We sell garden equipment and want a robotic lawn mower for private gardens.
Buyers tell us that laying a boundary wire is what puts them off, so this one has to work without it.

1. Volume is 100,000 a year. It is a middle-priced product: cost counts, but it must last for years outdoors.
2. It keeps a lawn of up to 700 m² mown, covering it once within a day and charging itself between runs. It cuts at least 160 mm wide and mows for two hours on a charge.
3. It keeps to the lawn's edge, also beside trees, and avoids things left on the grass.
4. The owner sets the cutting height without tools, from 25 to 55 mm, in steps of 10 mm or finer.
5. It climbs slopes of 25 %, also on damp grass.
6. It is at most 600 mm long, 430 mm wide and 320 mm high, and weighs no more than 12 kg. One person carries it with one hand; a jolt may then load it with 320 N.
7. Anyone can stop it from above with a gloved hand, pushing with up to 200 N. The cutter stands still within two seconds of that, or of the mower being lifted. It has to pass EN 50636-2-107.
8. It will run into trees and walls. The nose takes 400 N.
9. It stays outdoors all season and gets hosed down: IP66.
10. Our dock exists. Its plug fills an opening 61 x 23 mm, centred 113 mm above the ground, with two poles 30 mm apart, and gives 25.2 V and 2.5 A. The mower may arrive 15 mm off to either side.
11. An optional cellular module, 84 x 66 x 21 mm with a 5-pole lead, must fit inside.
12. Owners change the cutting edges; a workshop changes the battery.
13. We mould, assemble and test ourselves. Outside firms supply sheet metal, castings, forgings, extrusions, machined, sintered and rubber parts, springs, electronics, motors and batteries.

**Design reasoning**

**What the lawn asks**

I plan for 10.9 kg, or 107 N. A 25 % slope pulls back with 26 N, and I allow a fifth of the weight, 21 N, for drag in grass. Together that is 47 N at the treads.

At 0.42 m/s a 180 mm cut covers 270 m² an hour. If overlaps and turns cost a third, two hours give 360 m², so 700 m² takes 3.9 hours, in two runs with a charge between them. The dock needs 7.0 Ah / 2.5 A = 2.8 hours for that charge, and I allow one more for its slow end: about eight hours.

The largest loads are 400 N on the nose, 320 N at the grip, 200 N on the stop button, and the wheels' own push of 132 N when the cutter guard catches on something.

**The main choices**

| Question | Chosen | Rejected, and why |
|---|---|---|
| Finding the way | Satellite receiver with corrections by radio from a fixed station, plus a camera | Satellite alone: weak under trees, and blind to a toy on the grass |
| Drive | Two driven wheels, two casters | Four driven wheels: two more 0.8 kg gearmotors make 12.5 kg |
| Which end leads | The driven 245 mm wheels | 80 mm casters in front: a 20 mm root needs a push of 1.7 times the wheel's load, against 0.65 for the large wheel |
| Blades | Three, swinging on a disc | A rigid bar: a stone meets the whole rotor, not one 2.5 g blade |
| Height | The whole cutter slides on two rods | One 150 mm swing arm: ±20 mm of travel tilts it 7.7°, which is 24 mm across the cut |
| Knocks | Fixed bumper; wheel currents and accelerometer sense the blow | Floating bumper with switches: more moving, wet parts |

**Where things sit**

The gearmotors lie on the drive axle with 84 mm between them, too little for the 95 mm well in which the cutter moves. So it stands on the centre line 70 mm behind. The battery goes between the casters, to hold the tail down. I estimate that three quarters of the weight rests on the drive axle.

The satellite antenna lies under the plastic top panel at the rear. The camera looks forward from 221 mm above the ground.

**What each motion needs and gets**

| Motion | Needs | Gets |
|---|---|---|
| Drive wheel | 47 N x 0.1225 m / 2 = 2.9 N m | 0.045 N m x 139 x 0.65 = 4.1 N m rated, 8.1 peak |
| Blade disc | Depends on the grass; to be tested | 50 W at 3,000 rpm (0.16 N m), 0.32 N m peak |
| Height dial | 11 N x 50 mm / 2π = 0.09 N m to lift the cutter, plus friction | A hand; stops sized for 2.5 N m, or 91 N on the lug |
| Stop button | A clear push | Spring of about 6 N at rest and 8 N after 5 mm |

A die-cast block carries each wheel shaft in two 15 x 24 x 5 bearings, 25 mm apart. Peak torque loads each of its four screws with 8.1 N m / (4 x 35.4 mm) = 57 N. The gearbox has to be bought for that peak.

**Setting the height**

The dial turns a helical cam that rises 40 mm over 288°. The cutter only rests on it, so below the top setting it can ride up over a stone. At its 18 mm radius the ramp climbs at 24°, too steep for acetal to hold by friction. A sprung ball therefore drops into one of nine notches, 5 mm of height apart. It holds 13 N x 18 mm = 0.23 N m, over twice what the cutter's weight puts on the cam.

A rubber bellows closes the gap between cutter and tub. It has to be soft, because only the cutter's weight draws it out.

**Stopping**

A switch under the button would need a moving seal through the lid. Instead, two magnets in the button's legs pass beside a hump of the lid, with two Hall switches sealed inside. Either one alone drops the drive relay, which puts a 2.4 ohm brake resistor across the motor drivers.

If the tail is lifted, a caster drops 10 mm and takes its magnet away from another Hall switch. A lifted nose shows only in the inertial sensor and the wheel currents. The nose needs a lift switch of its own that drops the relay; where it sits has to be worked out, and it adds a moving, wet part.

**Knocks, carrying and water**

Four tubes lead a blow from the bumper into the tub. One alone, 14 mm across with a 2.2 mm wall, sees 400 N / 82 mm² = 5 MPa. The grip is moulded into the skirt, which hangs on three legs of the tub.

Tub and lid form the dry box. Fourteen screws squeeze a 3 mm silicone seal to 2.3 mm. The well under the top panel is allowed to get wet and drains, so the keypad in it is a welded box and the antenna is potted. Membrane vents let the dry rooms breathe.

**Materials and processes**

At this volume steel moulds pay for themselves. I give outer faces about 1° of draft and use slides only where a shape cannot leave the mould in a straight pull.

| Pieces | Material | Process |
|---|---|---|
| Tub, lid, hatch, wheels and their backs | PP-GF30 | Moulded |
| Shell, bumper, top panel, dome, scale ring, dial, stop button, camera pod, wheel caps | ASA, for sun | Moulded |
| Skirt, guard | PP | Moulded |
| Keypad and floor, dome base, light ring, lamp strip | PC | Moulded |
| Motor cup, blade disc, caster forks, charging socket, boot clamp | PA6-GF30 | Moulded |
| Caster wheels | PA6 | Moulded |
| Height cam, dial hub | Acetal | Moulded |
| Treads, bumper facing | TPE | Overmoulded |
| Lid and hatch seals; bellows and key mat | Silicone; EPDM | Pressed |
| Axle blocks | Aluminium A380 | Die-cast, bored |
| Wheel shafts | Stainless 303 | Turned, ground |
| Wheel and disc hubs | Stainless steel | Sintered, tapped |
| Blades | Stainless 420 | Stamped, hardened, ground |
| Blade screws, caster stems and pins | Stainless 304 | Cold-formed; clip grooves turned |
| Springs | Stainless 304 | Coiled |
| Charging contacts | Phosphor bronze, nickel plated | Stamped |
| Boards | FR4 | Placed and reflowed |

Motors, bearings, ball bushes, rods, battery, camera, computer module, antenna, plugs and standard screws are bought.

**Leads, assembly and service**

The blade motor's lead has a loop for the 40 mm of travel. Leads to the cover pass sealing grommets and have loops and sealed plugs, so the cover lifts off before it is unplugged.

Rods, casters and drive units go into the tub first. Bellows, cam, cutter and main board follow from above, then the lid, the cover, bumper and skirt. Battery, guard, disc and wheels come last. A blade comes off with one screw and a 3 mm key; the battery is behind eight screws.

**Against the brief**

| Target | Verdict |
|---|---|
| 100,000 a year, middle price | Processes suit the volume; not costed |
| Years outdoors | To be tested: wear of gears and shaft seals, and ageing of plastics and rubber in sun and wet |
| 700 m² in a day | To be tested; about eight hours by calculation |
| 160 mm cut | Met: 180 mm |
| Two hours | To be tested: twelve 3.5 Ah cells give 7.0 Ah x 21.6 V / 55 W = 2.7 h when new, so the pack may lose a quarter of its charge with age. They cost more than 2.55 Ah cells, but those would give 110 Wh / 55 W = 2.0 h, with no reserve |
| Edges and obstacles, no wire | To be tested, above all under trees; the station that sends the corrections is a separate product |
| 25 to 55 mm, 10 mm steps | 20 to 60 mm in 5 mm steps by geometry; the lowest settings to be tested in the cold, when the bellows stiffens |
| 25 % slope | Torque met; grip on damp grass missed: 47 N on 80 N of axle load needs a friction of 0.6. But the casters touch the ground 292 mm behind the axle, and I guess the centre of mass at 130 mm up, so the climb moves 26 N x 130 / 292 = 12 N of that load onto them: 47 N / 68 N = 0.7. Damp grass often gives less, so the treads need sharper lugs that bite into the turf; their shape has to be found on a wet slope, and they may mark the lawn |
| Size, mass | Size met: 545 x 385 x 285 mm, within 600 x 430 x 320. Mass to be weighed: the planned 10.9 kg leaves 1.1 kg, which must also take the nose switch, the blade's relay and the cellular module |
| One-hand carry, 320 N | To be tested |
| 200 N on the button | To be tested off-centre; a central push puts 11 MPa on the stem |
| Cutter still in 2 s | Missed: I expect about two seconds, so no margin. A relay must short the blade motor's windings directly, which brakes harder than the resistor; the current in its contacts has to be worked out |
| EN 50636-2-107 | Missed: a lifted nose has no switch of its own, and the cutter's stop has no margin; the rest is to be tested |
| 400 N on the nose | To be tested: a straight blow puts 5 MPa on one tube, and ASA yields near 40, but the bumper bends between the tubes, and its wings flex and may touch the wheels; how far they move has to be worked out |
| IP66 | To be tested |
| Dock | The funnel catches the plug up to 20 mm off to either side; to be tested whether the nose then slides home |
| Cellular module | Met: a bay 68 x 115 x 22 mm above the battery |
| Changing blades and battery | Met |

Two further points stay open. The blades end about 100 mm inside the mower's flank, so a strip stays uncut along walls; you have to tell me whether owners will trim it by hand. And at full load the blade motor gives off some 8 W in a plastic cup inside the sealed tub; its temperature has to be measured.

**Open points**

The model that follows doesn't have these changes yet:

- Nose switch and blade brake: both hold up its release.
- Treads: they hold it up too, until they climb a wet slope.

design.py (build123d, millimetres) builds the pieces and their assembly, and ends with product, the parts list, where each made piece names the folder of its shop programs. Its other words: bodies: what moves as one, the first standing still; joins: how the copies of a body hold; joints: a tree, each at 0 in the pose drawn; stops: copies that meet at the end of a range; couples: gears, screws, belts and cables; followers: pushed along until they touch; rolls: how it runs on the floor; springs: their two ends; cables: drawn only; order: each copy with the way it comes from, and how far; show: about six seconds of the product at work; along: threaded on before the wire is fixed; slings: cloth or cord fast to two bodies; yearly: how many are made in a year; spec: the ratings, loads, sizes and flows of such a product; drives: what moves each axis; unit: two parts of one bought reducer or screw. Part 1 of 4:

FILE: design.py
"""Wire-free robotic lawn mower: two driven front wheels, two casters, a blade disc set by a dial.

The origin lies on the ground under the middle of the drive axle; the nose points to -y.
"""
import functools
import math

from build123d import *


# ---------------------------------------------------------------- moulding and screws
DRAFT = 1.0
CORE_DRAFT = 0.55
WALL = 2.5
FIT = 0.2  # play a side between mouldings
FAR = 400  # beyond any piece
BIG = dict(d=3.9, length=13, pilot=3.0, clear=4.4, boss=8.5)  # thread-forming housing screw
SMALL = dict(d=2.9, length=9.5, pilot=2.3, clear=3.3, boss=6.2)  # thread-forming board screw

# ---------------------------------------------------------------- axes
WHEEL_R = 122.5
AXLE_Z = WHEEL_R
CUTTER = (0, 70)
CUT_R = 90
CUT_HIGH, CUT_LOW = 60, 20
LIFT = CUT_HIGH - CUT_LOW
DIAL = (-64, 45)
DIAL_MARKS = 5
DIAL_TURN = 360 * (DIAL_MARKS - 1) / DIAL_MARKS
CASTER = (76, 264)
CASTER_R, CASTER_W, TRAIL = 40, 34, 28
CASTER_DROP = 10

# ---------------------------------------------------------------- shell
SHELL_WALL = 3.2
# Stations from nose to tail: waist (x, y), ridge (x, y, z), edge of the panel's well (x, y, z), hollow of the deck, fullness of the flank
STATIONS = [
    ((0, -183), (0, -173, 193), (0, -86, 228), -2, 0.35),
    ((50, -181), (47, -171, 193), (38, -85, 228), -2, 0.35),
    ((100, -174), (93, -163, 196), (72, -80, 228), -1, 0.35),
    ((142, -165), (126, -151, 203), (95, -72, 230), 0, 0.45),
    ((172, -150), (147, -135, 216), (109, -63, 231), 3, 0.6),
    ((188, -125), (158, -113, 234), (119, -51, 233), 7, 0.85),
    ((191, -85), (162, -80, 254), (126, -33, 235), 11, 1.05),
    ((191, -40), (164, -40, 269), (130, -8, 237), 14, 1.05),
    ((191, 5), (165, 5, 274), (132, 22, 238), 15, 1.0),
    ((191, 50), (168, 48, 269), (133, 55, 240), 12, 0.9),
    ((190, 95), (172, 92, 256), (132, 92, 240), 6, 0.7),
    ((186, 140), (172, 138, 241), (129, 132, 239), 0, 0.6),
    ((176, 195), (163, 191, 230), (122, 182, 237), -2, 0.55),
    ((161, 248), (149, 243, 225), (113, 230, 236), -2, 0.55),
    ((141, 300), (130, 290, 223), (103, 271, 234), -2, 0.55),
    ((120, 333), (111, 321, 223), (90, 295, 234), -2, 0.55),
    ((90, 351), (83, 337, 223), (69, 309, 234), -2, 0.55),
    ((45, 360), (42, 345, 223), (35, 315, 234), -2, 0.55),
    ((0, 362), (0, 347, 223), (0, 316, 234), -2, 0.55)]
WAIST_Z = 155
RIDGE_ROUND = 5
SEAM_Z = 167  # shell to bumper
REAR_SEAM = ((130, 162), (362, 182))  # (y, z) of the shell's rear edge
ARCH_R, ARCH_X = 133, 168
ARCH_BEVEL = (8, 1.4)  # the facet round each arch: width, depth
TRAY_Z = 222  # floor of the well under the top panel
DECK_LINE = [(0, -163), (50, -161), (90, -153), (118, -140), (134, -120), (140, -92), (142, -50), (143, -2)]
DECK_LINE_W, DECK_LINE_DEEP = 1.2, 0.5
COVER_POSTS = [(146, -62, 221), (146, 112, 222), (35, 331, 211)]  # (x, y, foot) of the bosses that stand on the lid
BUMPER_POSTS, TAB_Z, TAB = [(78, -157)], 166.2, 2.6  # the bumper's top tabs: place, upper face, thickness
TAB_GUSSET = 2  # two stand under each tab that a knock or the mower's weight bends

# ---------------------------------------------------------------- bumper, socket and skirt
BUMPER_WALL, FACING = 4.0, 1.5
SEAM_GAP = 0.4
BUMPER_LEVELS = [(60, -4, 9), (77, 2.5, 3), (108, 3, 1), (140, 2, 0), (172, -1, 1)]  # z, gain at the sides, loss at the nose
FACING_EDGE = [(140, 154), (174, 89)]  # (x, z): the corners of the soft facing's upper edge
FACING_ROUND = 14
BUMPER_CORNER = [(-100, 40), (-140, 40), (-140, 59.5), (-124, 61), (-124, 80), (-100, 80)]  # (y, z): rounds its lower corners at the arches
SOCKET_Z = 113
SOCKET_MOUTH, SOCKET_THROAT = (107, 41, 11), (61, 23, 5)  # width, height, corner
SOCKET_Y = (-182, -168, -143)  # mouth, throat, back
SOCKET_EAR, SOCKET_EAR_Y = 61, -167
CONTACT_X, CONTACT_T, CONTACT_H, CONTACT_TAIL = 15, 0.8, 16, 6.3
POT, POT_WALL, POT_END = (44, 13, 4), 1.8, -131.5  # the cup on the socket's back in which the soldered tails are potted
CONTACT_RAIL, RAIL_LENGTH = (4.4, 6, 0.4), 16  # the rails that hold each blade by its edges
BUFFERS, BUFFER_D, BUFFER_WALL = [(64, 98), (64, 140)], 14, 2.2  # (x, z) of the tubes that lead a knock into the tub
BUFFER_GUSSET = [(-190, 62), (-171, 63), (-128, 92.4), (-190, 92.4)]  # (y, z), from the lower tubes to the bumper's lip
NOSE_RIB, NOSE_RIB_Y, NOSE_RIB_Z = 2.2, -148, 82  # from gusset to gusset, for a stone that meets the lip under the socket: thickness, rear edge, height
SKIRT_WALL = 3.4
SKIRT_LEVELS = [(58, 0, 5), (78, -5, -1), (115, 1, 6), (152, 6, 11), (190, 6, 10.5)]  # z, loss at the sides, loss at the tail
SKIRT_RECESS = [(203, 40), (220, 134), (285, 148), (FAR, 156), (FAR, 40)]  # (y, z)
SKIRT_STEP, SKIRT_RAMP, SKIRT_FRONT = 2.5, (11, 1.7), 126  # depth of the sunk panels; width and depth of their sloping edge; y of the tips behind the wheels
GRIP = (150, 120)  # the carrying grip in the tail: width, lower edge
LEG_Z = 100  # where bumper and skirt are screwed to the tub
BUMPER_LEG, SKIRT_LEG, TAIL_LEG = (105, -150), (150, 190), (0, 328)
SHELF = 3.2  # thickness of the skirt's shelves, which bear the mower when it is carried

# ---------------------------------------------------------------- top panel and controls
# Shoulder of the panel at each station (x, y, z), and the bulge of its flank
SHOULDER = [(0, -56, 245, 5), (35, -55, 245, 5), (64, -52, 245, 5), (84, -47, 245, 5), (97, -41, 246, 5), (106, -33, 247, 5), (112, -20, 249, 5),
            (115, 0, 251, 5), (116, 26, 254, 5), (116, 57, 258, 4), (115, 92, 261, 3), (112, 130, 263, 2), (106, 176, 264, 1), (99, 220, 264, 0),
            (90, 252, 262, -2), (78, 268, 262, -4), (59, 276, 262, -6), (30, 279, 262, -6), (0, 280, 262, -6)]
CROWN = (0, 200, 265)
PANEL_GAP = 0.7
TERRACE_Z, TERRACE_SLOPE = 246, 3  # at its front edge; it rises toward the tail
TERRACE_X, TERRACE_Y, TERRACE_ROUND, TERRACE_R = 111, (-28, 114), 18, 96
GRILLE_SLOTS, GRILLE_PITCH, GRILLE_W, GRILLE_Y, GRILLE_SLANT = 19, 4.6, 2.0, (-80, -68), 6
PANEL_POSTS = [(-72, -54, 228), (78, -46, 228), (88, 138, 247), (-88, 168, 247), (62, 258, 247), (-62, 258, 247)]
CONTROL_X = 72
KEYPAD = (70, 66, 10)  # width, length, corner
KEYPAD_Y, KEYPAD_TOP = 15, 254
KEYPAD_FOOT, KEYPAD_FLOOR, KEYPAD_SEAT = 228, 2.4, TRAY_Z - 1  # the keypad is a sealed box that stands in the well
KEYPAD_LEGS = [(x, y) for x in (-24, 24) for y in (-21, 21)]
KEY, KEY_PITCH, KEY_Y = (13, 9, 2), 19, -4
DISPLAY, DISPLAY_Y = (54, 24, 2), 27
STOP, STOP_Y, STOP_TOP, STOP_TRAVEL = (58, 37, 6), 73, 264, 5
DOME_R, DOME_TOP = 93, 285
DOME_RIM = (261, 268)
DOME_CROWN_R, RECESS_R, SCALE_R, KNOB_R = 51, 48, 41, 26
RECESS_Z = 274.5
DOME_DRAIN = (27, 262)  # the tube under the knob that leads rain past the ring board: radius, lower end
DOME_BASE = [(73, TRAY_Z), (88, 251), (90, 257)]  # (r, z)
DOME_POST_R, DOME_POST_Z, DOME_POST_START = 52, 265, 90
RING_BOARD_R, RING_BOARD_Z, RING_SCREW_R = (62, 81), 248, 66.5
DIAL_BAR = (47, 10)
SCALE_TICKS = 50
POD_FOOT, POD_KNEE, POD_TOP = (191.5, 68, -104), (214, 65, -106), (247, 47, -124)  # z, width, back
POD_PLINTH, PLINTH_OUT = (207.5, 66.5, -105), 1.8
POD_FRONT, POD_TILT, POD_ROUND, POD_WALL = -151, 4, 6, 2.2
LENS_Z, LAMP_Z = 221, 237
POD_WINDOW, POD_LAMP, POD_BROW = (42, 36, 15), (40, 3, 1.4), (46, 12, 2)  # the window: width below and above, height
LENS_D = 9
POD_POST = (42, -138)
PANEL_BOARD, PANEL_BOARD_Z = (63.5, 59.5, 7), 241.8
PANEL_SCREWS = [(-27, -6), (27, -6), (-14, 25.6), (14, 25.6)]
SWITCH_H, KEY_GAP, KEY_PROUD = 5, 0.25, 0.8  # tact switch 6 x 6 x 5, which closes in 0.25
# Two legs of the stop button hold magnets beside a hump of the lid, in which the stop board is sealed
STOP_MAGNET, STOP_LEG_X, STOP_LEG_D, STOP_LEG_Z = (8, 4), 19.8, 10.4, 208.3  # the sensors see 9 mT at rest and a reversed field when it is pressed
STOP_HUMP, HUMP_WALL = (26.4, 39, 4), 2.2
STOP_FENCE, FENCE_PLAY, FENCE_GAP = 30, 1.5, 1  # ribs on the lid keep the loose leads from under the legs: reach from the middle, play at a leg, gap under the shell
STOP_BOARD, STOP_BOARD_Z, STOP_SENSOR_X, STOP_SCREWS = (21.2, 33, 2), 216, 8.3, [(0, -12), (0, 12)]
STOP_STEM, STOP_GUIDE_Z, STOP_CATCH = 4.8, 235, 245.5
STOP_SPRING = dict(wire=0.9, outer=12, active_coils=9, free_length=43)
STOP_RIB, STOP_SEAT = (1.2, 11), STOP_TOP - 11  # the ribs in the button: thickness, depth; where the spring bears on them
SOUNDER_AT, SOUNDER_D, ANTENNA_AT, ANTENNA_D = (10, -52), 28, (0, 205), 90
RING_LEAD = (35, 30)  # from the dial's axis
TRAY_HOLE_D = 14
KEYPAD_GROMMET, KEYPAD_LEADS = (0, -11), {"main": (0, 2), "sounder": (0, -3.6)}  # from the keypad's middle; from the grommet's
KEYPAD_VENT = (0, 18)  # from the keypad's middle: a membrane under its floor lets the sealed box breathe
TRAY_HOLES = [(10, 146), (DIAL[0] + RING_LEAD[0], DIAL[1] + RING_LEAD[1]), (CONTROL_X + KEYPAD_GROMMET[0], KEYPAD_Y + KEYPAD_GROMMET[1]), SOUNDER_AT]  # ways for the leads

# ---------------------------------------------------------------- drive wheels
WHEEL_X, WHEEL_W = 155, 35  # inner face, width
FACE_R, CAP_R, TROUGH_R = 95, 58, 69
RIM_R, TREAD_R, RIB_R = 110.5, 114, 119
LUGS = 16
LUG_ROOT, LUG_TIP = 14, 6.5
FACE_SLOTS = 4
CAP_X = 192
DISH_W, HUB_R, HUB_SCREW_R = 25.5, 20, 14  # floor of the dish under the cap, from the inner face
CATCH_R, CATCH, HOOKS, HOOK_W = 53, 0.5, 5, 8  # the hooks that hold the cap
WHEEL_RIBS, WHEEL_BACK = 10, (0.5, 3.5)  # the cover on the inner side: from, to
WHEEL_DRAINS, WHEEL_DRAIN = 10, (6, 8)  # notches in that cover's edge let water out of the hollow wheel: depth, width

# ---------------------------------------------------------------- chassis
TUB_PLAN = [(120, -124, 25), (120, 170, 100), (96.5, 309, 35)]  # corners of the left half at the rim: x, y, radius
TUB_WALL, TUB_DRAFT = 3.8, 1.5
FLOOR_Z, RIM_Z = 88, 165
TAIL_FLOOR = (156, 104)  # the floor steps up over the casters and the hatch: y, z
FLANGE_W, FLANGE_T = 16, 3.4
GROOVE, GROOVE_DEEP, SEAL, SEAL_H = (0, 4.5), 2.3, (0.85, 3.65), 3  # measured out from the tub's wall
LID_Z = RIM_Z + GROOVE_DEEP
LID_TOP, LID_WALL = 203, 3.6
LID_SCREWS = [(40, -134.5), (120, -124), (130.5, -46), (130.5, 46), (130.5, 160), (117.3, 248.7), (62, 319.5)]
LID_PINS, LID_PIN = [(130.5, -90), (-130.5, 90)], (5, 14)  # they find the lid before its rods and O-ring meet it: diameter, height
LEG_WEB, LEG_WEB_SPREAD = 2.4, 32  # two webs tie each of the skirt's legs to the tub: thickness, angle
MUDGUARD = (136, 173)  # the wall behind each wheel: y, outer edge
PACK, PACK_AT, PACK_Z = (70, 121, 41), (0, 233.5), TAIL_FLOOR[1]  # between the casters, where it keeps the tail down on a slope
PACK_SOCKET, PACK_SOCKET_AT = (14, 6, 13), (-20, -31.5)  # on top of the pack
PACK_PAD, PACK_PADS = (60, 18, 3), (-36, 36)  # foam strips under the pack
BAY = (72, 123, 4)
MODULE_BAY, MODULE_H = (68, 115, 2), 22  # takes the 84 x 66 x 21 cellular module, and in front of it the loop of the pack's leads
HATCH, HATCH_T, HATCH_LIP, HATCH_RIB, HATCH_EAR = (92, 143, 12), 3, 2, (2.2, 8), 11
HATCH_RIBS = (-61, -23, 23, 61)
HATCH_SCREWS = [(side * x, way * y) for x, y in ((48.5, 23), (44.5, 69.5)) for side in (1, -1) for way in (1, -1)]  # on the long sides, and on the seal's corners
WELL_R, WELL_TOP = 47.5, 114.5
CLAMP_SCREW_R, CLAMP_COUNT, CLAMP_T, CLAMP_RIB = 57, 6, 3, (2.4, 3.5)  # the rib round the clamp's inner edge: width, height
BOOT_BEAD, BOOT_SQUEEZED = (1.8, 2.6), 2  # the bead on the boot's flange: width, free height; its height under the clamp
MAIN_BOARD, MAIN_AT, MAIN_Z = (204, 92, 3), (0, -70), 120  # it lies turned half round, with its motor sockets aft
MAIN_SCREWS = [(x, y) for x in (-96, 0, 96) for y in (-41, 41)]
VISION_BOARD, VISION_AT, VISION_Z = (84, 60, 3), (0, -58), 188
VISION_SCREWS = [(x, y) for x in (-37, 37) for y in (-25, 25)]
VISION_MODULE = (38, 34, 11)
AERIAL, AERIAL_AT, AERIAL_Z, AERIAL_SCREWS = (16, 76, 2), (84, -68), 191, [(0, -33), (0, 33)]  # takes the reference station's corrections
LIFT_BOARD, LIFT_BOARD_Z, LIFT_SCREW_Y = (18, 46, 2), 155, 18  # the sensor sees 15 mT on the ground and 2 mT when the caster drops
BOARD_T = 1.6
# The boards' sockets, each from its board's middle
MOTOR_PLUGS = {"left": (-76, -37), "blade": (-42, -37), "right": (12, -37)}  # the phases; the Hall plug stands beside each
MAIN_PLUGS = {"battery": (80, -38), "thermistor": (91, -29), "charge": (92, -16), "left lift": (-82, 40), "vision": (-67, 40), "stop": (-51, 40), "panel": (-31, 40), "ring": (-13, 40),
              "module": (15, 40), "right lift": (82, 40), "antenna": (-90, 18), "aerial": (23, 16)}
VH_PITCH, XT_PITCH = 3.96, 5  # JST VH, the sockets of motors and contacts; XT30, that of the pack
VISION_PLUGS = {"camera": (0, 24), "main": (-20, -24)}
LIFT_PLUG, RING_PLUG = (0, -8), (67.5, 55)  # the ring's lead is soldered in: radius, angle
GROMMET_D, GROMMET_WALL, GROMMET_SQUEEZE = 12, 3.6, 0.45
FLOOR_RIBS = dict(across=(-70, -12, 140, 214), along=(-95, 95), high=10, thick=2.2)
LID_GROMMETS, VENT_AT, BAY_VENT_AT, VENT_D = [(-70, -90), (95, 100)], (60, 215), (0, 270), 9
CHARGE_GROMMET, PACK_GROMMET, MODULE_SOCKET = (0, 140), (-22, PACK_AT[1] - 49.5), (8, PACK_AT[1] - 47)
MOTOR_LEAD, SIGNAL_LEAD, PACK_CORE, CHARGE_LEAD, COAX, SOUNDER_LEAD = 5, 3.5, 2.4, 2, 1.8, 1.5  # diameters
CORE_PITCH = 3  # of single cores side by side
LEAD_PLUG = (9, 36)  # the sealed plugs between lid and cover: diameter, length
CHARGE_PLUG, CHARGE_PLUG_AT = (13, 46), (0, -152, 152)  # that between tub and bumper
HARNESS = {"panel": (SIGNAL_LEAD, (0, 2.2)), "ring": (SIGNAL_LEAD, (0, -2.2)), "antenna": (COAX, (-3.4, 0))}  # the leads that share a grommet

# ---------------------------------------------------------------- drive unit, along z = distance from the centre line
PAD_X, PAD_W = 136, 72
BLOCK, BLOCK_X, BLOCK_SCREW = (68, 68, 8), 151, 25
SPIGOT_D, SPIGOT_PLAY, GEAR_FACE = 47, 0.2, 130
BLOCK_RING, BLOCK_GLAND = (48, 2), (53, 1.5)  # squeezed between the faces of block and tub: bore, cord; its recess: diameter, depth
GEAR_D, GEAR_LENGTH, MOTOR_LENGTH, GEAR_PCD = 42, 46, 42, 35
GEAR_SHAFT, GEAR_SHAFT_END, FEATHER = 8, 147, (3, 10, 1.2)  # feather key: width, length, height over the shaft
GEAR_RATIO, GEAR_EFFICIENCY = 139, 0.65
MOTOR_RPM, MOTOR_RATED, MOTOR_PEAK = 4500, 0.045, 0.09  # N m
BEARING = (15, 24, 5)  # 6802
BEARING_X = (132, 157)
BEARING_GRIP, BEARING_FLOAT = 0.01, 0.2  # on the shaft's diameter; along the bore
LIP_SEAL, SCREW_RING, SCREW_RING_SEAT = (15, 22, 5), (3, 1), (5.4, 0.8)
SNOUT_X = 169
HUB_X, HUB_SEAT = (169.5, WHEEL_X + DISH_W - 3), (12, 4)
HUB_LEAD_IN, HUB_PLAY = 0.4, 0.02  # of the hubs' D-shaped sockets
SHAFT_WASHER = (5.3, 15, 2)
COLLAR_D = 17.5

# ---------------------------------------------------------------- cutter and height setting
CUP_R, CUP_WALL, CUP_Z, CUP_TOP = 32, 2.8, 84, 176
GUIDE_AT, GUIDE_D, GUIDE_Z, GUIDE_LENGTH = (52, 38), 8, 93, 105  # from the cutter's axis
GUIDE_FITS = (0.4, -0.08)  # of the left rod, which floats, and of the right one, which leads
YOKE_WEB, YOKE_WEB_Z = 2.4, (163.5, 182)  # the webs that tie the sleeves to the cup and to each other
BUSH, BUSH_Z, BUSH_RING = (15, 45), 143.5, (14.3, 19, 1)  # LM8LUU ball bush: outside, length; its rings: groove, outside, thickness
BUSH_GROOVE = (5, 1.1)  # from each end, width
SLEEVE_Z = (BUSH_Z + sum(BUSH_GROOVE) + 0.1, BUSH_Z + BUSH[1] - sum(BUSH_GROOVE) - 0.1)
CAM_R, CAM_WALL, CAM_FOOT, CAM_HIGH = 18, 3, 120, 167
CAM_LEAD = LIFT * 360 / DIAL_TURN
CAM_SPINDLE, CAM_PIVOT, CAM_JOURNAL, CAM_SHOULDER, CAM_STUB, CAM_FLOAT = 22, 20, 14, 195, (10, 4), 0.4
DIAL_STEM, HUB_BORE = (11, 14), 10  # hexagon: across flats, length
DIAL_HOOK, DIAL_BARB = (4.5, 1.5, 13), (0.6, 3)  # two hooks under it snap into windows of the hub: width, thickness, length; catch, height
FOLLOWER_R = 3
HUB_FOOT, HUB_FLANGE, HUB_WEB, HUB_FLANGE_R = 204, (209, 212), 215, 24
DETENTS, DETENT_R, DETENT_BALL, NOTCH = 9, 18, 5, (1.8, 1.2)  # notch: half width, depth
DETENT_SEAT = 192.5
DETENT_SPRING = dict(wire=0.8, outer=4.8, active_coils=8, free_length=14.8)  # 13 N: a notch holds three times the torque of the cutter's weight; free, it ends inside its bore
DIAL_STOP_R, DIAL_STOP_D, DIAL_LUG_AT = 27.5, 6, 36
BLADE_MOTOR, BLADE_MOTOR_PCD, BLADE_SHAFT = (44, 72), 31, (8, 3.5)
MOTOR_RING, MOTOR_GROOVE = (37, 2), (2.7, 1.5)  # seals the motor's face: bore, cord; its groove: width, depth
CUP_FOOT, CUP_FOOT_H = (6.4, 11, 3.1), 1.2  # the guard is screwed against these
BLADE_RPM, BLADE_RATED, BLADE_PEAK = 3000, 0.16, 0.32  # N m
GUARD_R, GUARD_SCREW_R, GUARD_LOW = 100, 27, 55
DISC_R, DISC_SEAT, DISC_SCREW_R = 74, 70, 12.5
DISC_HUB = (36, 7.5, 15, 12)  # flange across and thick, boss across and high
HUB_FLOOR, HUB_HOLE = DISC_SEAT + 2.5, 4.3  # the motor's shaft stands on the floor of the hub's socket
PIVOT_R, BLADES = 63, 3
INSERT_HOLE, INSERT_KNURL, INSERT_LENGTH = 5.6, 6.3, 8  # M4 heat-set insert
BLADE_W, BLADE_T, BLADE_BACK, BLADE_HOLE, BLADE_BEVEL, BLADE_CORNER = 18, 0.6, 8.5, 6.1, 20, 1
PIVOT_SHOULDER, PIVOT_HEAD, PIVOT_THREAD = (5.8, 1.2), (10, 2.4), (4, 7)
BOOT_R, BOOT_FOLDS, BOOT_T = (34.2, 45.4), 4, 1.2  # of 50 Shore A, so that the cutter's weight draws it right out
BOOT_CUFF, BOOT_BAND, CUFF_SQUEEZE = 7, (5, 0.5), 0.2  # a band draws the cuff onto the cup: its height; the band's width and thickness

# ---------------------------------------------------------------- casters
STEM_D, STEM_Z, STEM_CLIP = 9.8, (89, 148), (8, 16, 1)  # it drops freely in its bushes, with 0.2 of play
LIFT_MAGNET, MAGNET_SUNK = (6, 3), 2  # in a pocket of the stem's end
STEM_TOWER, STEM_BUSH = 130, (10, 12, 9, 18, 1)  # bush, as pressed into its 12 H7 seat: bore, outside, length, flange, its thickness
STEM_CAP, STEM_CAP_Z = (18.05, 1.5), (122, 150)  # shuts the tower over the stem: bore and wall; mouth and ceiling
FORK, FORK_Y, FORK_TOP, FORK_WALL = (45, 70, 5), 17, 89, 3.2
FORK_SIDE = [(-50, 58), (-15, 58), (-8, 52), (19, 30), (37, 30), (47, 80), (80, 80)]  # lower edge (y, z)
PIN_D, PIN_HEAD, PIN_CLIP = 6, (10, 2), (5, 11, 0.7)


# ================================================================ shapes that many pieces share
def lean(depth, angle=DRAFT):
    """What a drafted face loses over its depth."""
    return abs(depth) * math.tan(math.radians(angle))


def both(points):
    """Each place and its mirror image across the centre line."""
    return [(side * p[0], *p[1:]) for p in points for side in ((1, -1) if p[0] else (1,))]


def around(r, count, start=0, at=(0, 0)):
    turns = [math.radians(start + 360 * k / count) for k in range(count)]
    return [(at[0] + r * math.cos(a), at[1] + r * math.sin(a)) for a in turns]


def outline(points, corner=0, plane=Plane.XY):
    """A polygon on a plane; corner is one radius, or one for each point."""
    face = Face(Wire.make_polygon([(*p, 0) for p in points]))
    for point, r in zip(points, corner if isinstance(corner, (list, tuple)) else [corner] * len(points)):
        if r:
            face = face.fillet_2d(r, [face.vertices().sort_by_distance((*point, 0))[0]])
    return plane * face


def oblong(size, z=0, at=(0, 0), grow=0):
    """A rectangle (width, length, corner) with round corners, at height z."""
    w, l = size[0] / 2 + grow, size[1] / 2 + grow
    return Pos(*at[:2], z) * outline([(-w, -l), (w, -l), (w, l), (-w, l)], max(size[2] + grow, 0.3))


def stack(*faces):
    """A solid that runs straight from each outline to the next."""
    return Solid.make_loft([f.outer_wire() for f in faces], ruled=True)


def slab(size, z0, z1, at=(0, 0), grow=0, draft=DRAFT):
    """An oblong block that has its size at z0 and narrows toward z1."""
    return stack(oblong(size, z0, at, grow), oblong(size, z1, at, grow - lean(z1 - z0, draft)))


def peg(d, z0, z1, at=(0, 0), draft=CORE_DRAFT):
    """A round boss or hole that is d across at z0 and narrows toward z1."""
    plane = Plane((*at[:2], z0), z_dir=(0, 0, z1 - z0), x_dir=(1, 0, 0))
    if not draft:
        return Solid.make_cylinder(d / 2, abs(z1 - z0), plane)
    return Solid.make_cone(d / 2, d / 2 - lean(z1 - z0, draft), abs(z1 - z0), plane)


def rod(d, z0, z1, at=(0, 0)):
    return peg(d, z0, z1, at, 0)


def block(x, y, z):
    return Solid.make_box(x[1] - x[0], y[1] - y[0], z[1] - z[0], Plane((x[0], y[0], z[0])))


def section(points):
    """A half section (r, z) to revolve about z."""
    return outline(points, plane=Plane.XZ)


def spun(points, at=(0, 0)):
    return Pos(*at) * Solid.revolve(section(points), 360, Axis.Z)


def across(points, corner=0, x=(-FAR, FAR)):
    """A side view (y, z) drawn out across the mower."""
    return Solid.extrude(outline(points, corner, Plane.YZ.offset(x[0])), (x[1] - x[0], 0, 0))


def boss(screw, foot, root, at):
    """A drafted screw boss with its mouth at foot."""
    return peg(screw["boss"], foot, root, at, -CORE_DRAFT)


def pilot(screw, foot, way, at, depth=None):
    """The blind hole in which a screw forms its thread; way is 1 for up, -1 for down."""
    return peg(screw["pilot"] + 0.15, foot, foot + way * (depth or screw["length"]), at)


def mouth(d, z, way, at=(0, 0), size=0.8):
    """The lead-in of a hole that begins at z; way is 1 if it runs up, -1 if down."""
    return peg(d + size, z, z + way * 1.5 * size, at, math.degrees(math.atan(0.5)))


def locating_pin(d, z0, z1, at):
    """An upright pin with a tapered nose."""
    return spun([(0, z0), (d / 2, z0), (d / 2 - lean(z1 - z0 - 1.5, CORE_DRAFT), z1 - 1.5), (d / 2 - 0.9, z1), (0, z1)], at)


def web(start, end, thick, root, tip):
    """A straight wall between two places, that has its thickness at the height of its tip and grows toward its root."""
    run = Vector(end) - Vector(start)
    turn = math.degrees(math.atan2(run.Y, run.X))
    return Pos(Vector(start) + run / 2) * Rot(0, 0, turn) * slab((run.length, thick, 0.4), tip, root, draft=-CORE_DRAFT)


def tower(screw, base, top, at, wall=WALL):
    """A hollow post that takes a screw from its open base: its outside, and the room for head, driver and shank."""
    way, bore = math.copysign(1, top - base), 2 * screw["d"] + 0.8
    seat = top - way * wall
    room = peg(bore, seat, base - way * 5, at, -CORE_DRAFT).fuse(rod(screw["clear"], seat, top + way, at))
    return peg(bore + 2 * (wall - 0.5), top, base, at, -CORE_DRAFT), room


def facing_front(z):
    """Lays a shape drawn along z so that its z is the mower's y, centred at that height."""
    return Pos(0, 0, z) * Rot(-90, 0, 0)


# ================================================================ sculpted skins
SPANS = [math.dist(a[1][:2], b[1][:2]) for a, b in zip(STATIONS, STATIONS[1:])]


def contour(half):
    """A smooth closed curve round the mower through one point at each station: the four control points of each span."""
    points = [*half, *(Vector(-p.X, p.Y, p.Z) for p in half[-2:0:-1])]
    spans, n = [*SPANS, *SPANS[::-1]], len(points)
    chords = [(points[(k + 1) % n] - points[k]) / spans[k] for k in range(n)]
    ways = list(chords)
    for _ in range(24):  # settles on tangents that leave no jump in curvature
        ways = [((chords[k - 1] * 3 - ways[k - 1]) * spans[k] + (chords[k] * 3 - ways[(k + 1) % n]) * spans[k - 1]) / (2 * (spans[k - 1] + spans[k])) for k in range(n)]
    return [[points[k], points[k] + ways[k] * (spans[k] / 3), points[(k + 1) % n] - ways[(k + 1) % n] * (spans[k] / 3), points[(k + 1) % n]] for k in range(n)]


def heading(half, k):
    """The way in which a contour runs at station k."""
    if k in (0, len(half) - 1):
        return Vector(1 if k == 0 else -1, 0, 0)
    return ((half[k + 1] - half[k]).normalized() + (half[k] - half[k - 1]).normalized()).normalized()


def sculpt(columns, bands, inset, cap=0):
    """A solid through one column of control points at each station, moved inward by inset.
    Each band names the points of one curved strip; cap moves the flat end that closes the last strip."""
    rows, moved = list(zip(*columns)), []
    for k, column in enumerate(columns):
        legs, points = [b - a for a, b in zip(column, column[1:])], []
        for j, point in enumerate(column):
            normals = [heading(rows[j], k).cross(leg).normalized() for leg in legs[max(j - 1, 0):j + 1]]
            point = point - (normals[0] + normals[-1]) * (inset / (1 + normals[0].dot(normals[-1])))
            points.append(Vector(point.X, point.Y, {0: column[0].Z, len(legs): column[-1].Z - cap}.get(j, point.Z)))
        moved.append(points)
    curves = [contour(row) for row in zip(*moved)]
    faces = [Face.make_bezier_surface([curves[j][k] for j in band]) for band in bands for k in range(2 * len(SPANS))]
    faces += [Face(Wire([Edge.make_bezier(*span) for span in curves[j]])) for j in (0, -1)]
    return Solid(Shell(faces)).fix()


def eased(before, corner, after, size):
    """The three control points that round a corner."""
    return [corner + (before - corner).normalized() * size, corner, corner + (after - corner).normalized() * size]


def inward(half, k, by):
    return half[k] - heading(half, k).cross(Vector(0, 0, 1)).normalized() * by


WAIST = [Vector(*s[0], WAIST_Z) for s in STATIONS]
WELL_EDGE = [Vector(s[2]) for s in STATIONS]


def dome_seat(inset):
    """The room that the dome's base takes out of shell and top panel."""
    (r0, z0), (r1, z1), grow = *DOME_BASE[:2], PANEL_GAP + 1.1 * inset
    return spun([(0, z0 - inset), (r0 + grow - inset / 2, z0 - inset), (r1 + grow, z1), (DOME_R + grow + 0.5, DOME_RIM[0] - 2), (DOME_R + grow + 3, DOME_TOP + 9), (0, DOME_TOP + 9)], DIAL)


@functools.cache
def shell_skin(inset):
    """Flank, ridge, deck and the well for the top panel."""
    columns = []
    for k, (_, ridge, edge, hollow, full) in enumerate(STATIONS):
        base, ridge, edge = WAIST[k], Vector(ridge), Vector(edge)
        rise = ridge - base
        low = base + Vector(rise.X * 0.06, rise.Y * 0.06, rise.Z * 0.42)
        high = base + Vector(rise.X * (0.75 - 0.6 * full), rise.Y * (0.75 - 0.6 * full), rise.Z * (0.62 + 0.3 * full))
        deck = (ridge + edge) / 2 - Vector(0, 0, hollow)
        floor = inward(WELL_EDGE, k, lean(edge.Z - TRAY_Z, 2))
        columns.append([base, low, high, *eased(high, ridge, deck, RIDGE_ROUND), deck, edge, Vector(floor.X, floor.Y, TRAY_Z)])
    return sculpt(columns, [(0, 1, 2, 3), (3, 4, 5), (5, 6, 7), (7, 8)], inset, cap=inset)


@functools.cache
def panel_skin(inset):
    """The top panel: rim, flank, shoulder and crown."""
    columns, crown = [], Vector(CROWN)
    for k, (*shoulder, bulge) in enumerate(SHOULDER):
        shoulder, foot = Vector(shoulder), inward(WELL_EDGE, k, PANEL_GAP + 0.3)
        rim = inward(WELL_EDGE, k, PANEL_GAP + 0.3 + lean(foot.Z - TRAY_Z + 2)) + Vector(0, 0, 2)
        flank = (rim + shoulder) / 2 + Vector(0, 0, bulge)
        half, top = (crown + Vector((shoulder.X - crown.X) * f, (shoulder.Y - crown.Y) * f, 0) for f in (0.5, 0.06))
        columns.append([Vector(foot.X, foot.Y, TRAY_Z - 3), rim, flank, *eased(flank, shoulder, half, 6), half, top])
    return sculpt(columns, [(0, 1), (1, 2, 3), (3, 4, 5), (5, 6, 7)], inset, cap=inset)


def level(k, z, side, end):
    """The waist's point at station k, drawn in by side at the sides and by end at nose and tail."""
    share = abs(heading(WAIST, k).Y)
    point = inward(WAIST, k, side * share ** 2 + end * (1 - share ** 2))
    return Vector(point.X, point.Y, z)


@functools.cache
def bumper_skin(inset):
    columns = [[level(k, z, -gain, loss) for z, gain, loss in BUMPER_LEVELS] for k in range(len(STATIONS))]
    return sculpt(columns, [(0, 1), (1, 2, 3, 4)], inset)


@functools.cache
def skirt_skin(inset):
    columns = [[level(k, *row) for row in SKIRT_LEVELS] for k in range(len(STATIONS))]
    return sculpt(columns, [(0, 1), (1, 2, 3, 4)], inset)


def arches(grow=0):
    return [Pos(0, 0, AXLE_Z) * Rot(0, 90 * side, 0) * rod(2 * (ARCH_R + grow), ARCH_X, FAR) for side in (1, -1)]


def bevels(skin, path, size):
    """What is taken off both flanks to slope an edge. path: places (y, z) along the edge, each with the angle at which the facet leaves it, and its share of the depth."""
    (width, depth), cuts = size, []
    for y, z, angle, share in path:
        way = Vector(0, math.cos(math.radians(angle)), math.sin(math.radians(angle)))
        edge, rim = (skin.find_intersection_points(Axis(Vector(FAR, y, z) + way * step, (-1, 0, 0)))[0][0] for step in (0, width))
        edge, rim = edge - Vector(depth * share, 0, 0), rim + Vector(depth * (1 - share) / 2, 0, 0)
        low, high, out = edge - (rim - edge) * 0.15, rim + (rim - edge) * 0.25, Vector(6, 0, 0)
        cuts.append(Wire.make_polygon([low, high, high + out, low + out]))
    left = Solid.make_loft(cuts)
    return [left, left.mirror(Plane.YZ)]


def arch_bevels(skin, shares):
    """shares: of the facet's depth, at angles round the axle from the tail."""
    return bevels(skin, [(*around(ARCH_R, 1, angle, (0, AXLE_Z))[0], angle, share) for angle, share in shares], ARCH_BEVEL)


def under_seam(lift=0):
    """All that lies below the shell's edge."""
    (y0, z0), (y1, z1) = REAR_SEAM
    tail = z0 + (z1 - z0) * (FAR + 50 - y0) / (y1 - y0)
    return across([(-FAR, 0), (FAR + 50, 0), (FAR + 50, tail + lift), (y0, z0 + lift), (0, z0 + lift), (-20, SEAM_Z + lift), (-FAR, SEAM_Z + lift)])


# ================================================================ cover
DOME_POSTS = around(DOME_POST_R, 3, DOME_POST_START)
POD_SEAT = POD_FOOT[0] + WALL
STOP_AT, KEYPAD_AT = (CONTROL_X, STOP_Y), (CONTROL_X, KEYPAD_Y)
STOP_LEGS = both([(STOP_LEG_X, 0)])


def shifted(points, by):
    return [(x + by[0], y + by[1]) for x, y in points]


@functools.cache
def shell_body(inset):
    return shell_skin(inset) - dome_seat(inset)


TRAY_POSTS = [*PANEL_POSTS, *((*at, DOME_POST_Z) for at in shifted(DOME_POSTS, DIAL))]  # top panel and dome are screwed on through these from below


def deck_line():
    """The fine groove that frames the bonnet."""
    path = [Vector(x, y, WAIST_Z + 30) for x, y in [*((-x, y) for x, y in DECK_LINE[:0:-1]), *DECK_LINE]]
    ways = [(b - a).normalized() for a, b in zip([path[0], *path], [*path[1:], path[-1]])]
    sides = [[p + way.cross(Vector(0, 0, side * DECK_LINE_W / 2)) for p, way in zip(path, ways)] for side in (1, -1)]
    band = Face(Wire([*(Edge.make_spline(side) for side in sides), *(Edge.make_line(sides[0][k], sides[1][k]) for k in (0, -1))]))
    return Solid.extrude(band, (0, 0, 70)) - shell_skin(DECK_LINE_DEEP)


def make_shell():
    hung = [(BIG, z, (x, y)) for x, y, z in both(COVER_POSTS)]
    hung += [(BIG, TAB_Z + 0.05, at) for at in both(BUMPER_POSTS)]
    hung += [(SMALL, POD_SEAT, at) for at in both([POD_POST])]
    towers, legs, under = [tower(BIG, TRAY_Z - 1, z, (x, y)) for x, y, z in TRAY_POSTS], shifted(KEYPAD_LEGS, KEYPAD_AT), TRAY_Z - 5
    pegs = [*around(ANTENNA_D / 2 + 1.7, 3, 90, ANTENNA_AT), *around(SOUNDER_D / 2 + 1.7, 3, 90, SOUNDER_AT)]
    with BuildPart() as shell:
        add(shell_body(0))
        add([under_seam(), *arches()], mode=Mode.SUBTRACT)
        add(shell_body(SHELL_WALL), mode=Mode.SUBTRACT)
        add([deck_line(), pod_body(-0.4)], mode=Mode.SUBTRACT)
        add(arch_bevels(shell_skin(0), [(angle, min(angle / 50 - 0.2, 1, 3.6 - angle / 50)) for angle in range(15, 166, 10)]), mode=Mode.SUBTRACT)
        # Bosses under the deck
        add([boss(screw, foot, DOME_TOP, at) & shell_skin(SHELL_WALL / 2) for screw, foot, at in hung])
        add([pilot(screw, foot, 1, at, 35) & shell_skin(SHELL_WALL) for screw, foot, at in hung], mode=Mode.SUBTRACT)
        # Posts in the well, the stop button's guide, and pegs that place antenna and sounder
        add([outside for outside, _ in towers])
        add([peg(STOP_STEM + 4.4, STOP_GUIDE_Z, TRAY_Z - 1, STOP_AT, -CORE_DRAFT), *(locating_pin(3, TRAY_Z - 1, TRAY_Z + 4, at) for at in pegs)])
        add([room for _, room in towers], mode=Mode.SUBTRACT)
        add(peg(STOP_STEM + 0.7, STOP_GUIDE_Z, TRAY_Z, STOP_AT), mode=Mode.SUBTRACT)
        # Seats for the keypad's legs, and holes for the button's legs and the lid's pins, which also drain the well
        add([peg(SMALL["boss"] + 2 * FIT, KEYPAD_SEAT, TRAY_Z + 1, at, -10) + rod(SMALL["clear"], under, TRAY_Z, at) for at in legs], mode=Mode.SUBTRACT)
        add([rod(STOP_LEG_D + 1.2, under, TRAY_Z + 1, at) for at in shifted(STOP_LEGS, STOP_AT)], mode=Mode.SUBTRACT)
        add([rod(SMALL["boss"] + 0.8, under, TRAY_Z + 1, at) for at in shifted(STOP_SCREWS, STOP_AT)], mode=Mode.SUBTRACT)
        # Ways for the dial's hub and the leads
        add([rod(20, under, TRAY_Z + 1, DIAL), *(rod(TRAY_HOLE_D, under, TRAY_Z + 1, at) for at in TRAY_HOLES)], mode=Mode.SUBTRACT)
    return shell.part


def tab(at, top, width, length, way, thick=TAB):
    """A flat lug with its screw at `at`, that thickens toward the wall it grows from (way: -1 the nose, 1 the tail)."""
    x, y = at
    tip, root, gain = y - way * width / 2, y + way * length, lean(length, CORE_DRAFT)
    loss, spread = lean(width / 2, CORE_DRAFT), width / 2 + lean(length, 3)
    plan = outline([(x - width / 2, tip), (x + width / 2, tip), (x + spread, root), (x - spread, root)], [width / 3, width / 3, 0, 0], Plane.XY.offset(top - 10))
    return Solid.extrude(plan, (0, 0, 20)) & across([(tip - way, top - loss), (root + way, top + gain), (root + way, top - thick - gain), (tip - way, top - thick + loss)])


def gussets(at, top, apart, length, way):
    """Two triangular ribs under a tab, from beside its screw to the wall."""
    (x, y), root = at, at[1] + way * length
    side = across([(y, top), (root, top), (root, top - length), (y, top - 2)])
    return [facing_front(top) * slab((TAB_GUSSET, 4 * length, 0.4), y - way, root + way, (x + k * apart / 2, 0), draft=-CORE_DRAFT) & side for k in (-1, 1)]


def bumper_corners(grow=0):
    return across([(y - grow, z + grow) for y, z in BUMPER_CORNER], [0, 0, 0, 11, 0, 0])


def bumper_bevels():
    return arch_bevels(bumper_skin(0), [(160, 0.4), (168, 0.9), (176, 1), (184, 1), (192, 0.1)])


@functools.cache
def bumper_blank():
    """The bumper with its facing, as it leaves the second mould."""
    tabs = [(at, TAB_Z) for at in both(BUMPER_POSTS)] + [(at, LEG_Z - 0.05) for at in both([BUMPER_LEG])]
    ears, front = both([(SOCKET_EAR, 0)]), facing_front(SOCKET_Z)
    inside = [tab(at, top, 16, 26, -1) for at, top in tabs]
    inside += [rib for at, top in tabs for rib in gussets(at, top - 1, 13, 24, -1)]
    inside += [front * boss(SMALL, SOCKET_EAR_Y, -190, at) for at in ears]
    inside += [facing_front(123) * slab((2.2, 80, 0.4), -190, -162 + abs(x) / 20, (x, 0), draft=CORE_DRAFT) for x in (-92, 92)]
    buffers = [(x, SOCKET_Z - z) for x, z in both(BUFFERS)]
    inside += [front * (peg(BUFFER_D, -120, -190, at, -CORE_DRAFT) - peg(BUFFER_D - 2 * BUFFER_WALL, -120, -190, at)) - tub_body(-0.02) for at in buffers]
    inside += [facing_front(z - 20) * slab((2.8, 38, 0.4), -190, -120, (x, 0), draft=CORE_DRAFT) & across(BUFFER_GUSSET) for x, z in both(BUFFERS[:1])]
    (x, low), (_, high) = BUFFERS
    inside += [facing_front((low + high) / 2) * slab((2.2, high - low - BUFFER_D + BUFFER_WALL, 0.4), SOCKET_EAR_Y - 0.3, -190, at, draft=-CORE_DRAFT) for at in both([(x, 0)])]
    inside += [facing_front(NOSE_RIB_Z) * slab((2 * x, NOSE_RIB, 0.4), NOSE_RIB_Y, -190, draft=-CORE_DRAFT)]
    with BuildPart() as bumper:
        add(bumper_skin(0))
        add(block((-FAR, FAR), (-FAR, -105), (0, SEAM_Z - SEAM_GAP)), mode=Mode.INTERSECT)
        add([bumper_skin(BUMPER_WALL), *arches()], mode=Mode.SUBTRACT)
        add([bumper_corners(), *bumper_bevels()], mode=Mode.SUBTRACT)
        add([part & bumper_skin(BUMPER_WALL - 1) for part in inside])
        add(front * slab(SOCKET_MOUTH, -174, -190, grow=0.35), mode=Mode.SUBTRACT)
        add([front * pilot(SMALL, SOCKET_EAR_Y, -1, at, 8) for at in ears], mode=Mode.SUBTRACT)
        add([rod(BIG["clear"], top - 4, top + 2, at) for at, top in tabs], mode=Mode.SUBTRACT)
    return bumper.part


@functools.cache
def facing_room():
    """The soft facing covers the bumper's front, and wraps its lower edge."""
    (x0, z0), (x1, z1) = FACING_EDGE
    half = [(x0, z0), (x1, z1), (FAR, z1), (FAR, 0)]
    edge = outline([*half, *((-x, z) for x, z in half[::-1])], [FACING_ROUND, FACING_ROUND, 0, 0, 0, 0, FACING_ROUND, FACING_ROUND], Plane.XZ)
    return Solid.extrude(edge, (0, -FAR, 0)) - (bumper_skin(FACING) & block((-FAR, FAR), (-FAR, FAR), (BUMPER_LEVELS[0][0] + FACING, FAR)))


def make_bumper():
    with BuildPart() as bumper:
        add(bumper_blank())
        add(facing_room(), mode=Mode.SUBTRACT)
    return bumper.part


def make_bumper_facing():
    with BuildPart() as facing:
        add(bumper_blank())
        add(facing_room(), mode=Mode.INTERSECT)
    return facing.part


def funnel(grow):
    """The way in for the dock's plug, along z."""
    mouth, throat, back = SOCKET_Y
    lip = (SOCKET_MOUTH[0] - 5, SOCKET_MOUTH[1] - 6, 8)
    return stack(oblong(lip, mouth - 3, grow=grow + 0.2), oblong(lip, mouth + 2 + grow / 2, grow=grow), oblong(SOCKET_THROAT, throat + grow, grow=grow),
                 oblong(SOCKET_THROAT, back + 1.5 * grow, grow=grow - lean(back - throat)))


def pot_room(end):
    """The inside of the cup round the contacts' tails, either side of the wall between the poles."""
    floor, size = SOCKET_Y[2] + 3, (POT[0] / 2 - POT_WALL - 1.6, POT[1] - 2 * POT_WALL, POT[2] - POT_WALL)
    return [facing_front(SOCKET_Z) * slab(size, floor, end, at, draft=-CORE_DRAFT) for at in both([(size[0] / 2 + 1.6, 0)])]


def make_potting():
    """Resin round one soldered tail and the end of its lead."""
    with BuildPart() as resin:
        add(pot_room(POT_END - 0.3)[0])
        add([on_contacts()[1] * extrude(contact_face(), CONTACT_T, dir=(0, 0, 1), mode=Mode.PRIVATE), facing_front(SOCKET_Z) * rod(CHARGE_LEAD + 0.1, TAIL_END, POT_END, (CONTACT_X, 0))], mode=Mode.SUBTRACT)
    return resin.part

def make_socket():
    mouth, _, back = SOCKET_Y
    front, rear, wall = facing_front(SOCKET_Z), SOCKET_EAR_Y + WALL, 2
    contacts = [place * make_contact() for place in on_contacts()]
    with BuildPart() as socket:
        add(front * slab(SOCKET_MOUTH, rear, mouth - 2, grow=0.2))
        add(front * slab((2 * SOCKET_EAR + 10, 10, 4.5), rear, SOCKET_EAR_Y))
        add(front * slab(SOCKET_MOUTH, rear, mouth + 6, grow=0.2 - wall), mode=Mode.SUBTRACT)
        add(front * funnel(wall))
        add(bumper_skin(0), mode=Mode.INTERSECT)
        add(front * slab(POT, back + 2, POT_END, draft=CORE_DRAFT))
        add([front * funnel(0), *pot_room(POT_END)], mode=Mode.SUBTRACT)
        add(front * slab((2.4, SOCKET_THROAT[1], 0.4), back + 1, back - 14))  # the rib between the poles
        add([front * rod(SMALL["clear"], rear - 4, rear + 1, at) for at in both([(SOCKET_EAR, 0)])], mode=Mode.SUBTRACT)
        add([front * slab(CONTACT_RAIL, back + 1, back - RAIL_LENGTH, (x, way * (CONTACT_H / 2 + 1.4))) for x in (-CONTACT_X, CONTACT_X) for way in (1, -1)])
        add(contacts, mode=Mode.SUBTRACT)
    return socket.part


TAIL_END = POT_END - 2


def contact_outline():
    """The blade lies along -x; its lead is soldered to its tail."""
    blade, tail, h, t = SOCKET_Y[2] - SOCKET_Y[1] - 3, TAIL_END - SOCKET_Y[2], CONTACT_H / 2, CONTACT_TAIL / 2
    return [(-blade, -h, 5), (0, -h, 0.5), (0, -t, 0), (tail, -t, 1), (tail, t, 1), (0, t, 0), (0, h, 0.5), (-blade, h, 5)]


CONTACT_HOLES = [(1.6, (1.5, 0)), (2, (6.5, 0))]  # the socket's wall runs through the first; the lead is hooked through the second


def on_contacts():
    return [Plane((x - CONTACT_T / 2, SOCKET_Y[2], SOCKET_Z), (0, 1, 0), (1, 0, 0)).location for x in (-CONTACT_X, CONTACT_X)]


def contact_face():
    return outline([p[:2] for p in contact_outline()], [p[2] for p in contact_outline()])


def make_contact():
    with BuildPart() as contact:
        extrude(contact_face(), CONTACT_T, dir=(0, 0, 1))
        add([rod(d, 0, CONTACT_T, at) for d, at in CONTACT_HOLES], mode=Mode.SUBTRACT)
    return contact.part


@functools.cache
def skirt_body(inset):
    """The skirt's flanks with their sunk panels, and the grip in the tail."""
    recess = across([(y - 2 * inset, z + 2 * inset) for y, z in SKIRT_RECESS], [0, 16 + inset, 60, 0, 0])
    w, low = GRIP
    size = (w, 100, 16)
    grip = facing_front(low + size[1] / 2) * stack(oblong(size, 335, grow=9 - inset), oblong(size, 368, grow=-12 - inset))
    return (skirt_skin(inset) - recess).fuse(skirt_skin(inset + SKIRT_STEP), grip & skirt_skin(inset - 4))


def skirt_ramps():
    """The sloping front and upper edge of the sunk panels."""
    (y0, z0), (y1, z1), (y2, z2) = SKIRT_RECESS[:3]
    front = [(y0 + (y1 - y0) * (z - z0) / (z1 - z0), z, 180, 1) for z in (58.5, 68, 78, 92, 106, 118)]
    top = [(y, z1 + (z2 - z1) * (y - y1) / (y2 - y1), 102, share) for y, share in ((236, 1), (250, 1), (265, 0.8), (280, 0.1))]
    return bevels(skirt_skin(0), [*front, (y1 + 0.1, z1 - 6, 152, 1), (y1 + 5.5, z1 - 0.3, 120, 1), *top], SKIRT_RAMP)


def make_skirt():
    legs = [(at, 16, 125) for at in both([SKIRT_LEG])] + [(TAIL_LEG, 44, 30)]
    with BuildPart() as skirt:
        add(skirt_body(0))
        add(under_seam(3) & block((-FAR, FAR), (SKIRT_FRONT, FAR), (0, FAR)), mode=Mode.INTERSECT)
        add([skirt_body(SKIRT_WALL), *arches()], mode=Mode.SUBTRACT)
        add(skirt_ramps(), mode=Mode.SUBTRACT)
        # Shelves that take the screws
        shelves = [tab((x + math.copysign(16, x) * bool(x), y), LEG_Z - 0.05, w + 32 * bool(x), length, 1, SHELF) for (x, y), w, length in legs]
        shelves += gussets(TAIL_LEG, LEG_Z - 1.5, 38, 30, 1)
        add([(shelf - block((-FAR, FAR), (0, SKIRT_LEG[1] - 9), (0, FAR))) & skirt_body(SKIRT_WALL / 2) for shelf in shelves])
        add([rod(BIG["clear"], LEG_Z - SHELF - 1, LEG_Z + 2, at) for at, _, _ in legs], mode=Mode.SUBTRACT)
    return skirt.part


def over_terrace(inset):
    """All that lies above the terrace's sloping floor."""
    floor = [(y, TERRACE_Z - inset + math.tan(math.radians(TERRACE_SLOPE)) * (y - TERRACE_Y[0])) for y in (-100, 200)]
    return across([*floor, (200, FAR), (-100, FAR)])


@functools.cache
def panel_body(inset):
    """The top panel with the terrace on which dome and controls stand."""
    (front, back), low = TERRACE_Y, TERRACE_Z - 3 - inset
    size, at = (TERRACE_X - DIAL[0], back - front, TERRACE_ROUND), ((TERRACE_X + DIAL[0]) / 2, (front + back) / 2)
    terrace = slab(size, low, DOME_TOP, at, grow=0.8 * inset - 1, draft=-15).fuse(peg(2 * (TERRACE_R + 0.8 * inset), low, DOME_TOP, DIAL, -15))
    return panel_skin(inset) - (terrace & over_terrace(inset))


def grille():
    """Slanted sound slots in the panel's brow."""
    y0, y1 = GRILLE_Y
    size, turn = (GRILLE_W, math.hypot(y1 - y0, GRILLE_SLANT), 0.6), math.degrees(math.atan2(GRILLE_SLANT, y1 - y0))
    return [Pos((k - (GRILLE_SLOTS - 1) / 2) * GRILLE_PITCH, (y0 + y1) / 2) * Rot(0, 0, turn) * slab(size, TRAY_Z + 5, TERRACE_Z, draft=-CORE_DRAFT) for k in range(GRILLE_SLOTS)]


def make_top_panel():
    with BuildPart() as panel:
        add(panel_body(0))
        add(panel_body(WALL), mode=Mode.SUBTRACT)
        add([block((-FAR, FAR), (-FAR, FAR), (0, TRAY_Z)), dome_seat(0) + rod(2 * DOME_BASE[0][0], 0, DOME_TOP, DIAL)], mode=Mode.SUBTRACT)
        add([boss(BIG, z, DOME_TOP, (x, y)) & panel_skin(WALL / 2) for x, y, z in PANEL_POSTS])
        add([pilot(BIG, z, 1, (x, y), 12) for x, y, z in PANEL_POSTS], mode=Mode.SUBTRACT)
        add(slab(STOP, STOP_CATCH, STOP_TOP, STOP_AT, grow=2.3, draft=-DRAFT) - over_terrace(WALL / 2))  # the collar that guides the button
        add(slab(KEYPAD, TERRACE_Z - WALL - 1, KEYPAD_TOP, KEYPAD_AT, grow=0.3, draft=-DRAFT), mode=Mode.SUBTRACT)
        add(slab(STOP, STOP_CATCH, STOP_TOP, STOP_AT, grow=0.3, draft=-DRAFT), mode=Mode.SUBTRACT)
        add(grille(), mode=Mode.SUBTRACT)
    return panel.part


KEYS = [(k * KEY_PITCH, KEY_Y - KEYPAD_Y) for k in (-1, 0, 1)]
KEYPAD_WALL = 2
MAT_WEB = (KEYPAD_TOP - KEYPAD_WALL - 1.2, KEYPAD_TOP - KEYPAD_WALL - 0.4)
SWITCH_TOP = PANEL_BOARD_Z + BOARD_T + SWITCH_H
KEYPAD_FLARE, KEYPAD_UNDER = 0.3, KEYPAD_FOOT - KEYPAD_FLOOR  # the foot is wider by its draft


def make_keypad():
    under, board_top = KEYPAD_TOP - KEYPAD_WALL, PANEL_BOARD_Z + BOARD_T
    with BuildPart() as keypad:
        add(slab(KEYPAD, KEYPAD_FOOT, KEYPAD_TOP, grow=KEYPAD_FLARE))
        chamfer(keypad.edges().group_by(Axis.Z)[-1], 1)
        add(slab(KEYPAD, KEYPAD_FOOT, under, grow=KEYPAD_FLARE - KEYPAD_WALL), mode=Mode.SUBTRACT)
        add(slab(DISPLAY, KEYPAD_TOP, KEYPAD_TOP - 0.4, (0, DISPLAY_Y - KEYPAD_Y)), mode=Mode.SUBTRACT)
        add([slab(KEY, under, KEYPAD_TOP, at, draft=-DRAFT) for at in KEYS], mode=Mode.SUBTRACT)
        add([boss(SMALL, board_top, under + 0.5, at) for at in PANEL_SCREWS])
        add([pilot(SMALL, board_top, 1, at, under - board_top) for at in PANEL_SCREWS], mode=Mode.SUBTRACT)
    return keypad.part


def make_keypad_floor():
    """Welded under the keypad, which its tongue locates; the screws end in blind legs."""
    tongue = KEYPAD_FLARE - KEYPAD_WALL - 0.1
    with BuildPart() as floor:
        add(slab(KEYPAD, KEYPAD_FOOT, KEYPAD_UNDER, grow=KEYPAD_FLARE))
        add(slab(KEYPAD, KEYPAD_FOOT, KEYPAD_FOOT + 2, grow=tongue, draft=5) - slab(KEYPAD, KEYPAD_FOOT, KEYPAD_FOOT + 2, grow=tongue - 1.6, draft=-DRAFT))
        add([boss(SMALL, end, KEYPAD_FOOT - 1, at) for at in KEYPAD_LEGS for end in (KEYPAD_SEAT, KEYPAD_SEAT + 10)])
        add(peg(GROMMET_D + 6, KEYPAD_FOOT, KEYPAD_UNDER + GROMMET_WALL, KEYPAD_GROMMET))
        add([rod(GROMMET_D, KEYPAD_SEAT, KEYPAD_TOP, KEYPAD_GROMMET), *(pilot(SMALL, KEYPAD_SEAT, 1, at, 8.2) for at in KEYPAD_LEGS)], mode=Mode.SUBTRACT)
        add(rod(VENT_D, KEYPAD_UNDER, KEYPAD_FOOT, KEYPAD_VENT), mode=Mode.SUBTRACT)
    return floor.part


def make_key_mat():
    """Three keys, free in their holes, on a web that springs; its rim is bonded to the keypad all round, and seals it."""
    under, size, (low, high) = KEYPAD_TOP - KEYPAD_WALL, (2 * KEY_PITCH + KEY[0] + 11, KEY[1] + 11, 3), MAT_WEB
    with BuildPart() as mat:
        add(slab(size, low, under, KEYS[1]))
        add(slab(size, under, high, KEYS[1], grow=-2.5), mode=Mode.SUBTRACT)
        add([slab(KEY, high, KEYPAD_TOP + KEY_PROUD, at, grow=-FIT) for at in KEYS])
        add([peg(4.5, low, SWITCH_TOP + KEY_GAP, at, 2) for at in KEYS])
    return mat.part


STOP_FOOT, STOP_WALL = STOP_CATCH - 2, 2


def make_stop_button():
    knee, under, (d, high) = STOP_TOP - 4, STOP_TOP - STOP_WALL, STOP_MAGNET
    body, (thick, deep) = stack(oblong(STOP, STOP_FOOT), oblong(STOP, knee, grow=-0.2), oblong(STOP, STOP_TOP, grow=-3.5)), STOP_RIB
    ribs = [Rot(0, 0, 60 * k) * slab((2 * STOP[0], thick, 0.3), under - deep, under + 0.5, draft=-CORE_DRAFT) & slab(STOP, STOP_FOOT, STOP_TOP, grow=-1) for k in range(3)]
    with BuildPart() as button:
        add(body)
        add(slab(STOP, STOP_FOOT, STOP_CATCH, grow=2))  # the rim that catches under the panel
        add(stack(oblong(STOP, STOP_FOOT, grow=-STOP_WALL), oblong(STOP, knee - 0.8, grow=-STOP_WALL - 0.2), oblong(STOP, under, grow=-4.4)), mode=Mode.SUBTRACT)
        add([(rib & body) - peg(STOP_SPRING["outer"] + 0.8, STOP_FOOT, STOP_SEAT) for rib in ribs])
        add(peg(STOP_STEM, TRAY_Z + STOP_TRAVEL, under + 0.5, draft=-CORE_DRAFT))
        add([peg(STOP_LEG_D, STOP_LEG_Z, under + 0.5, at, -CORE_DRAFT) for at in STOP_LEGS])
        add([peg(d + 0.2, STOP_LEG_Z, STOP_LEG_Z + high, at) + peg(d - 1, STOP_LEG_Z + high, under, at) for at in STOP_LEGS], mode=Mode.SUBTRACT)
    return button.part


def make_stop_spring():
    with BuildPart() as spring:
        outer, wire = STOP_SPRING["outer"], STOP_SPRING["wire"]
        add(rod(outer, 0, STOP_SEAT - TRAY_Z))
        add(rod(outer - 2 * wire, 0, STOP_TOP), mode=Mode.SUBTRACT)
    return spring.part


RING_SCREWS = around(RING_SCREW_R, 3, DOME_POST_START + 60)
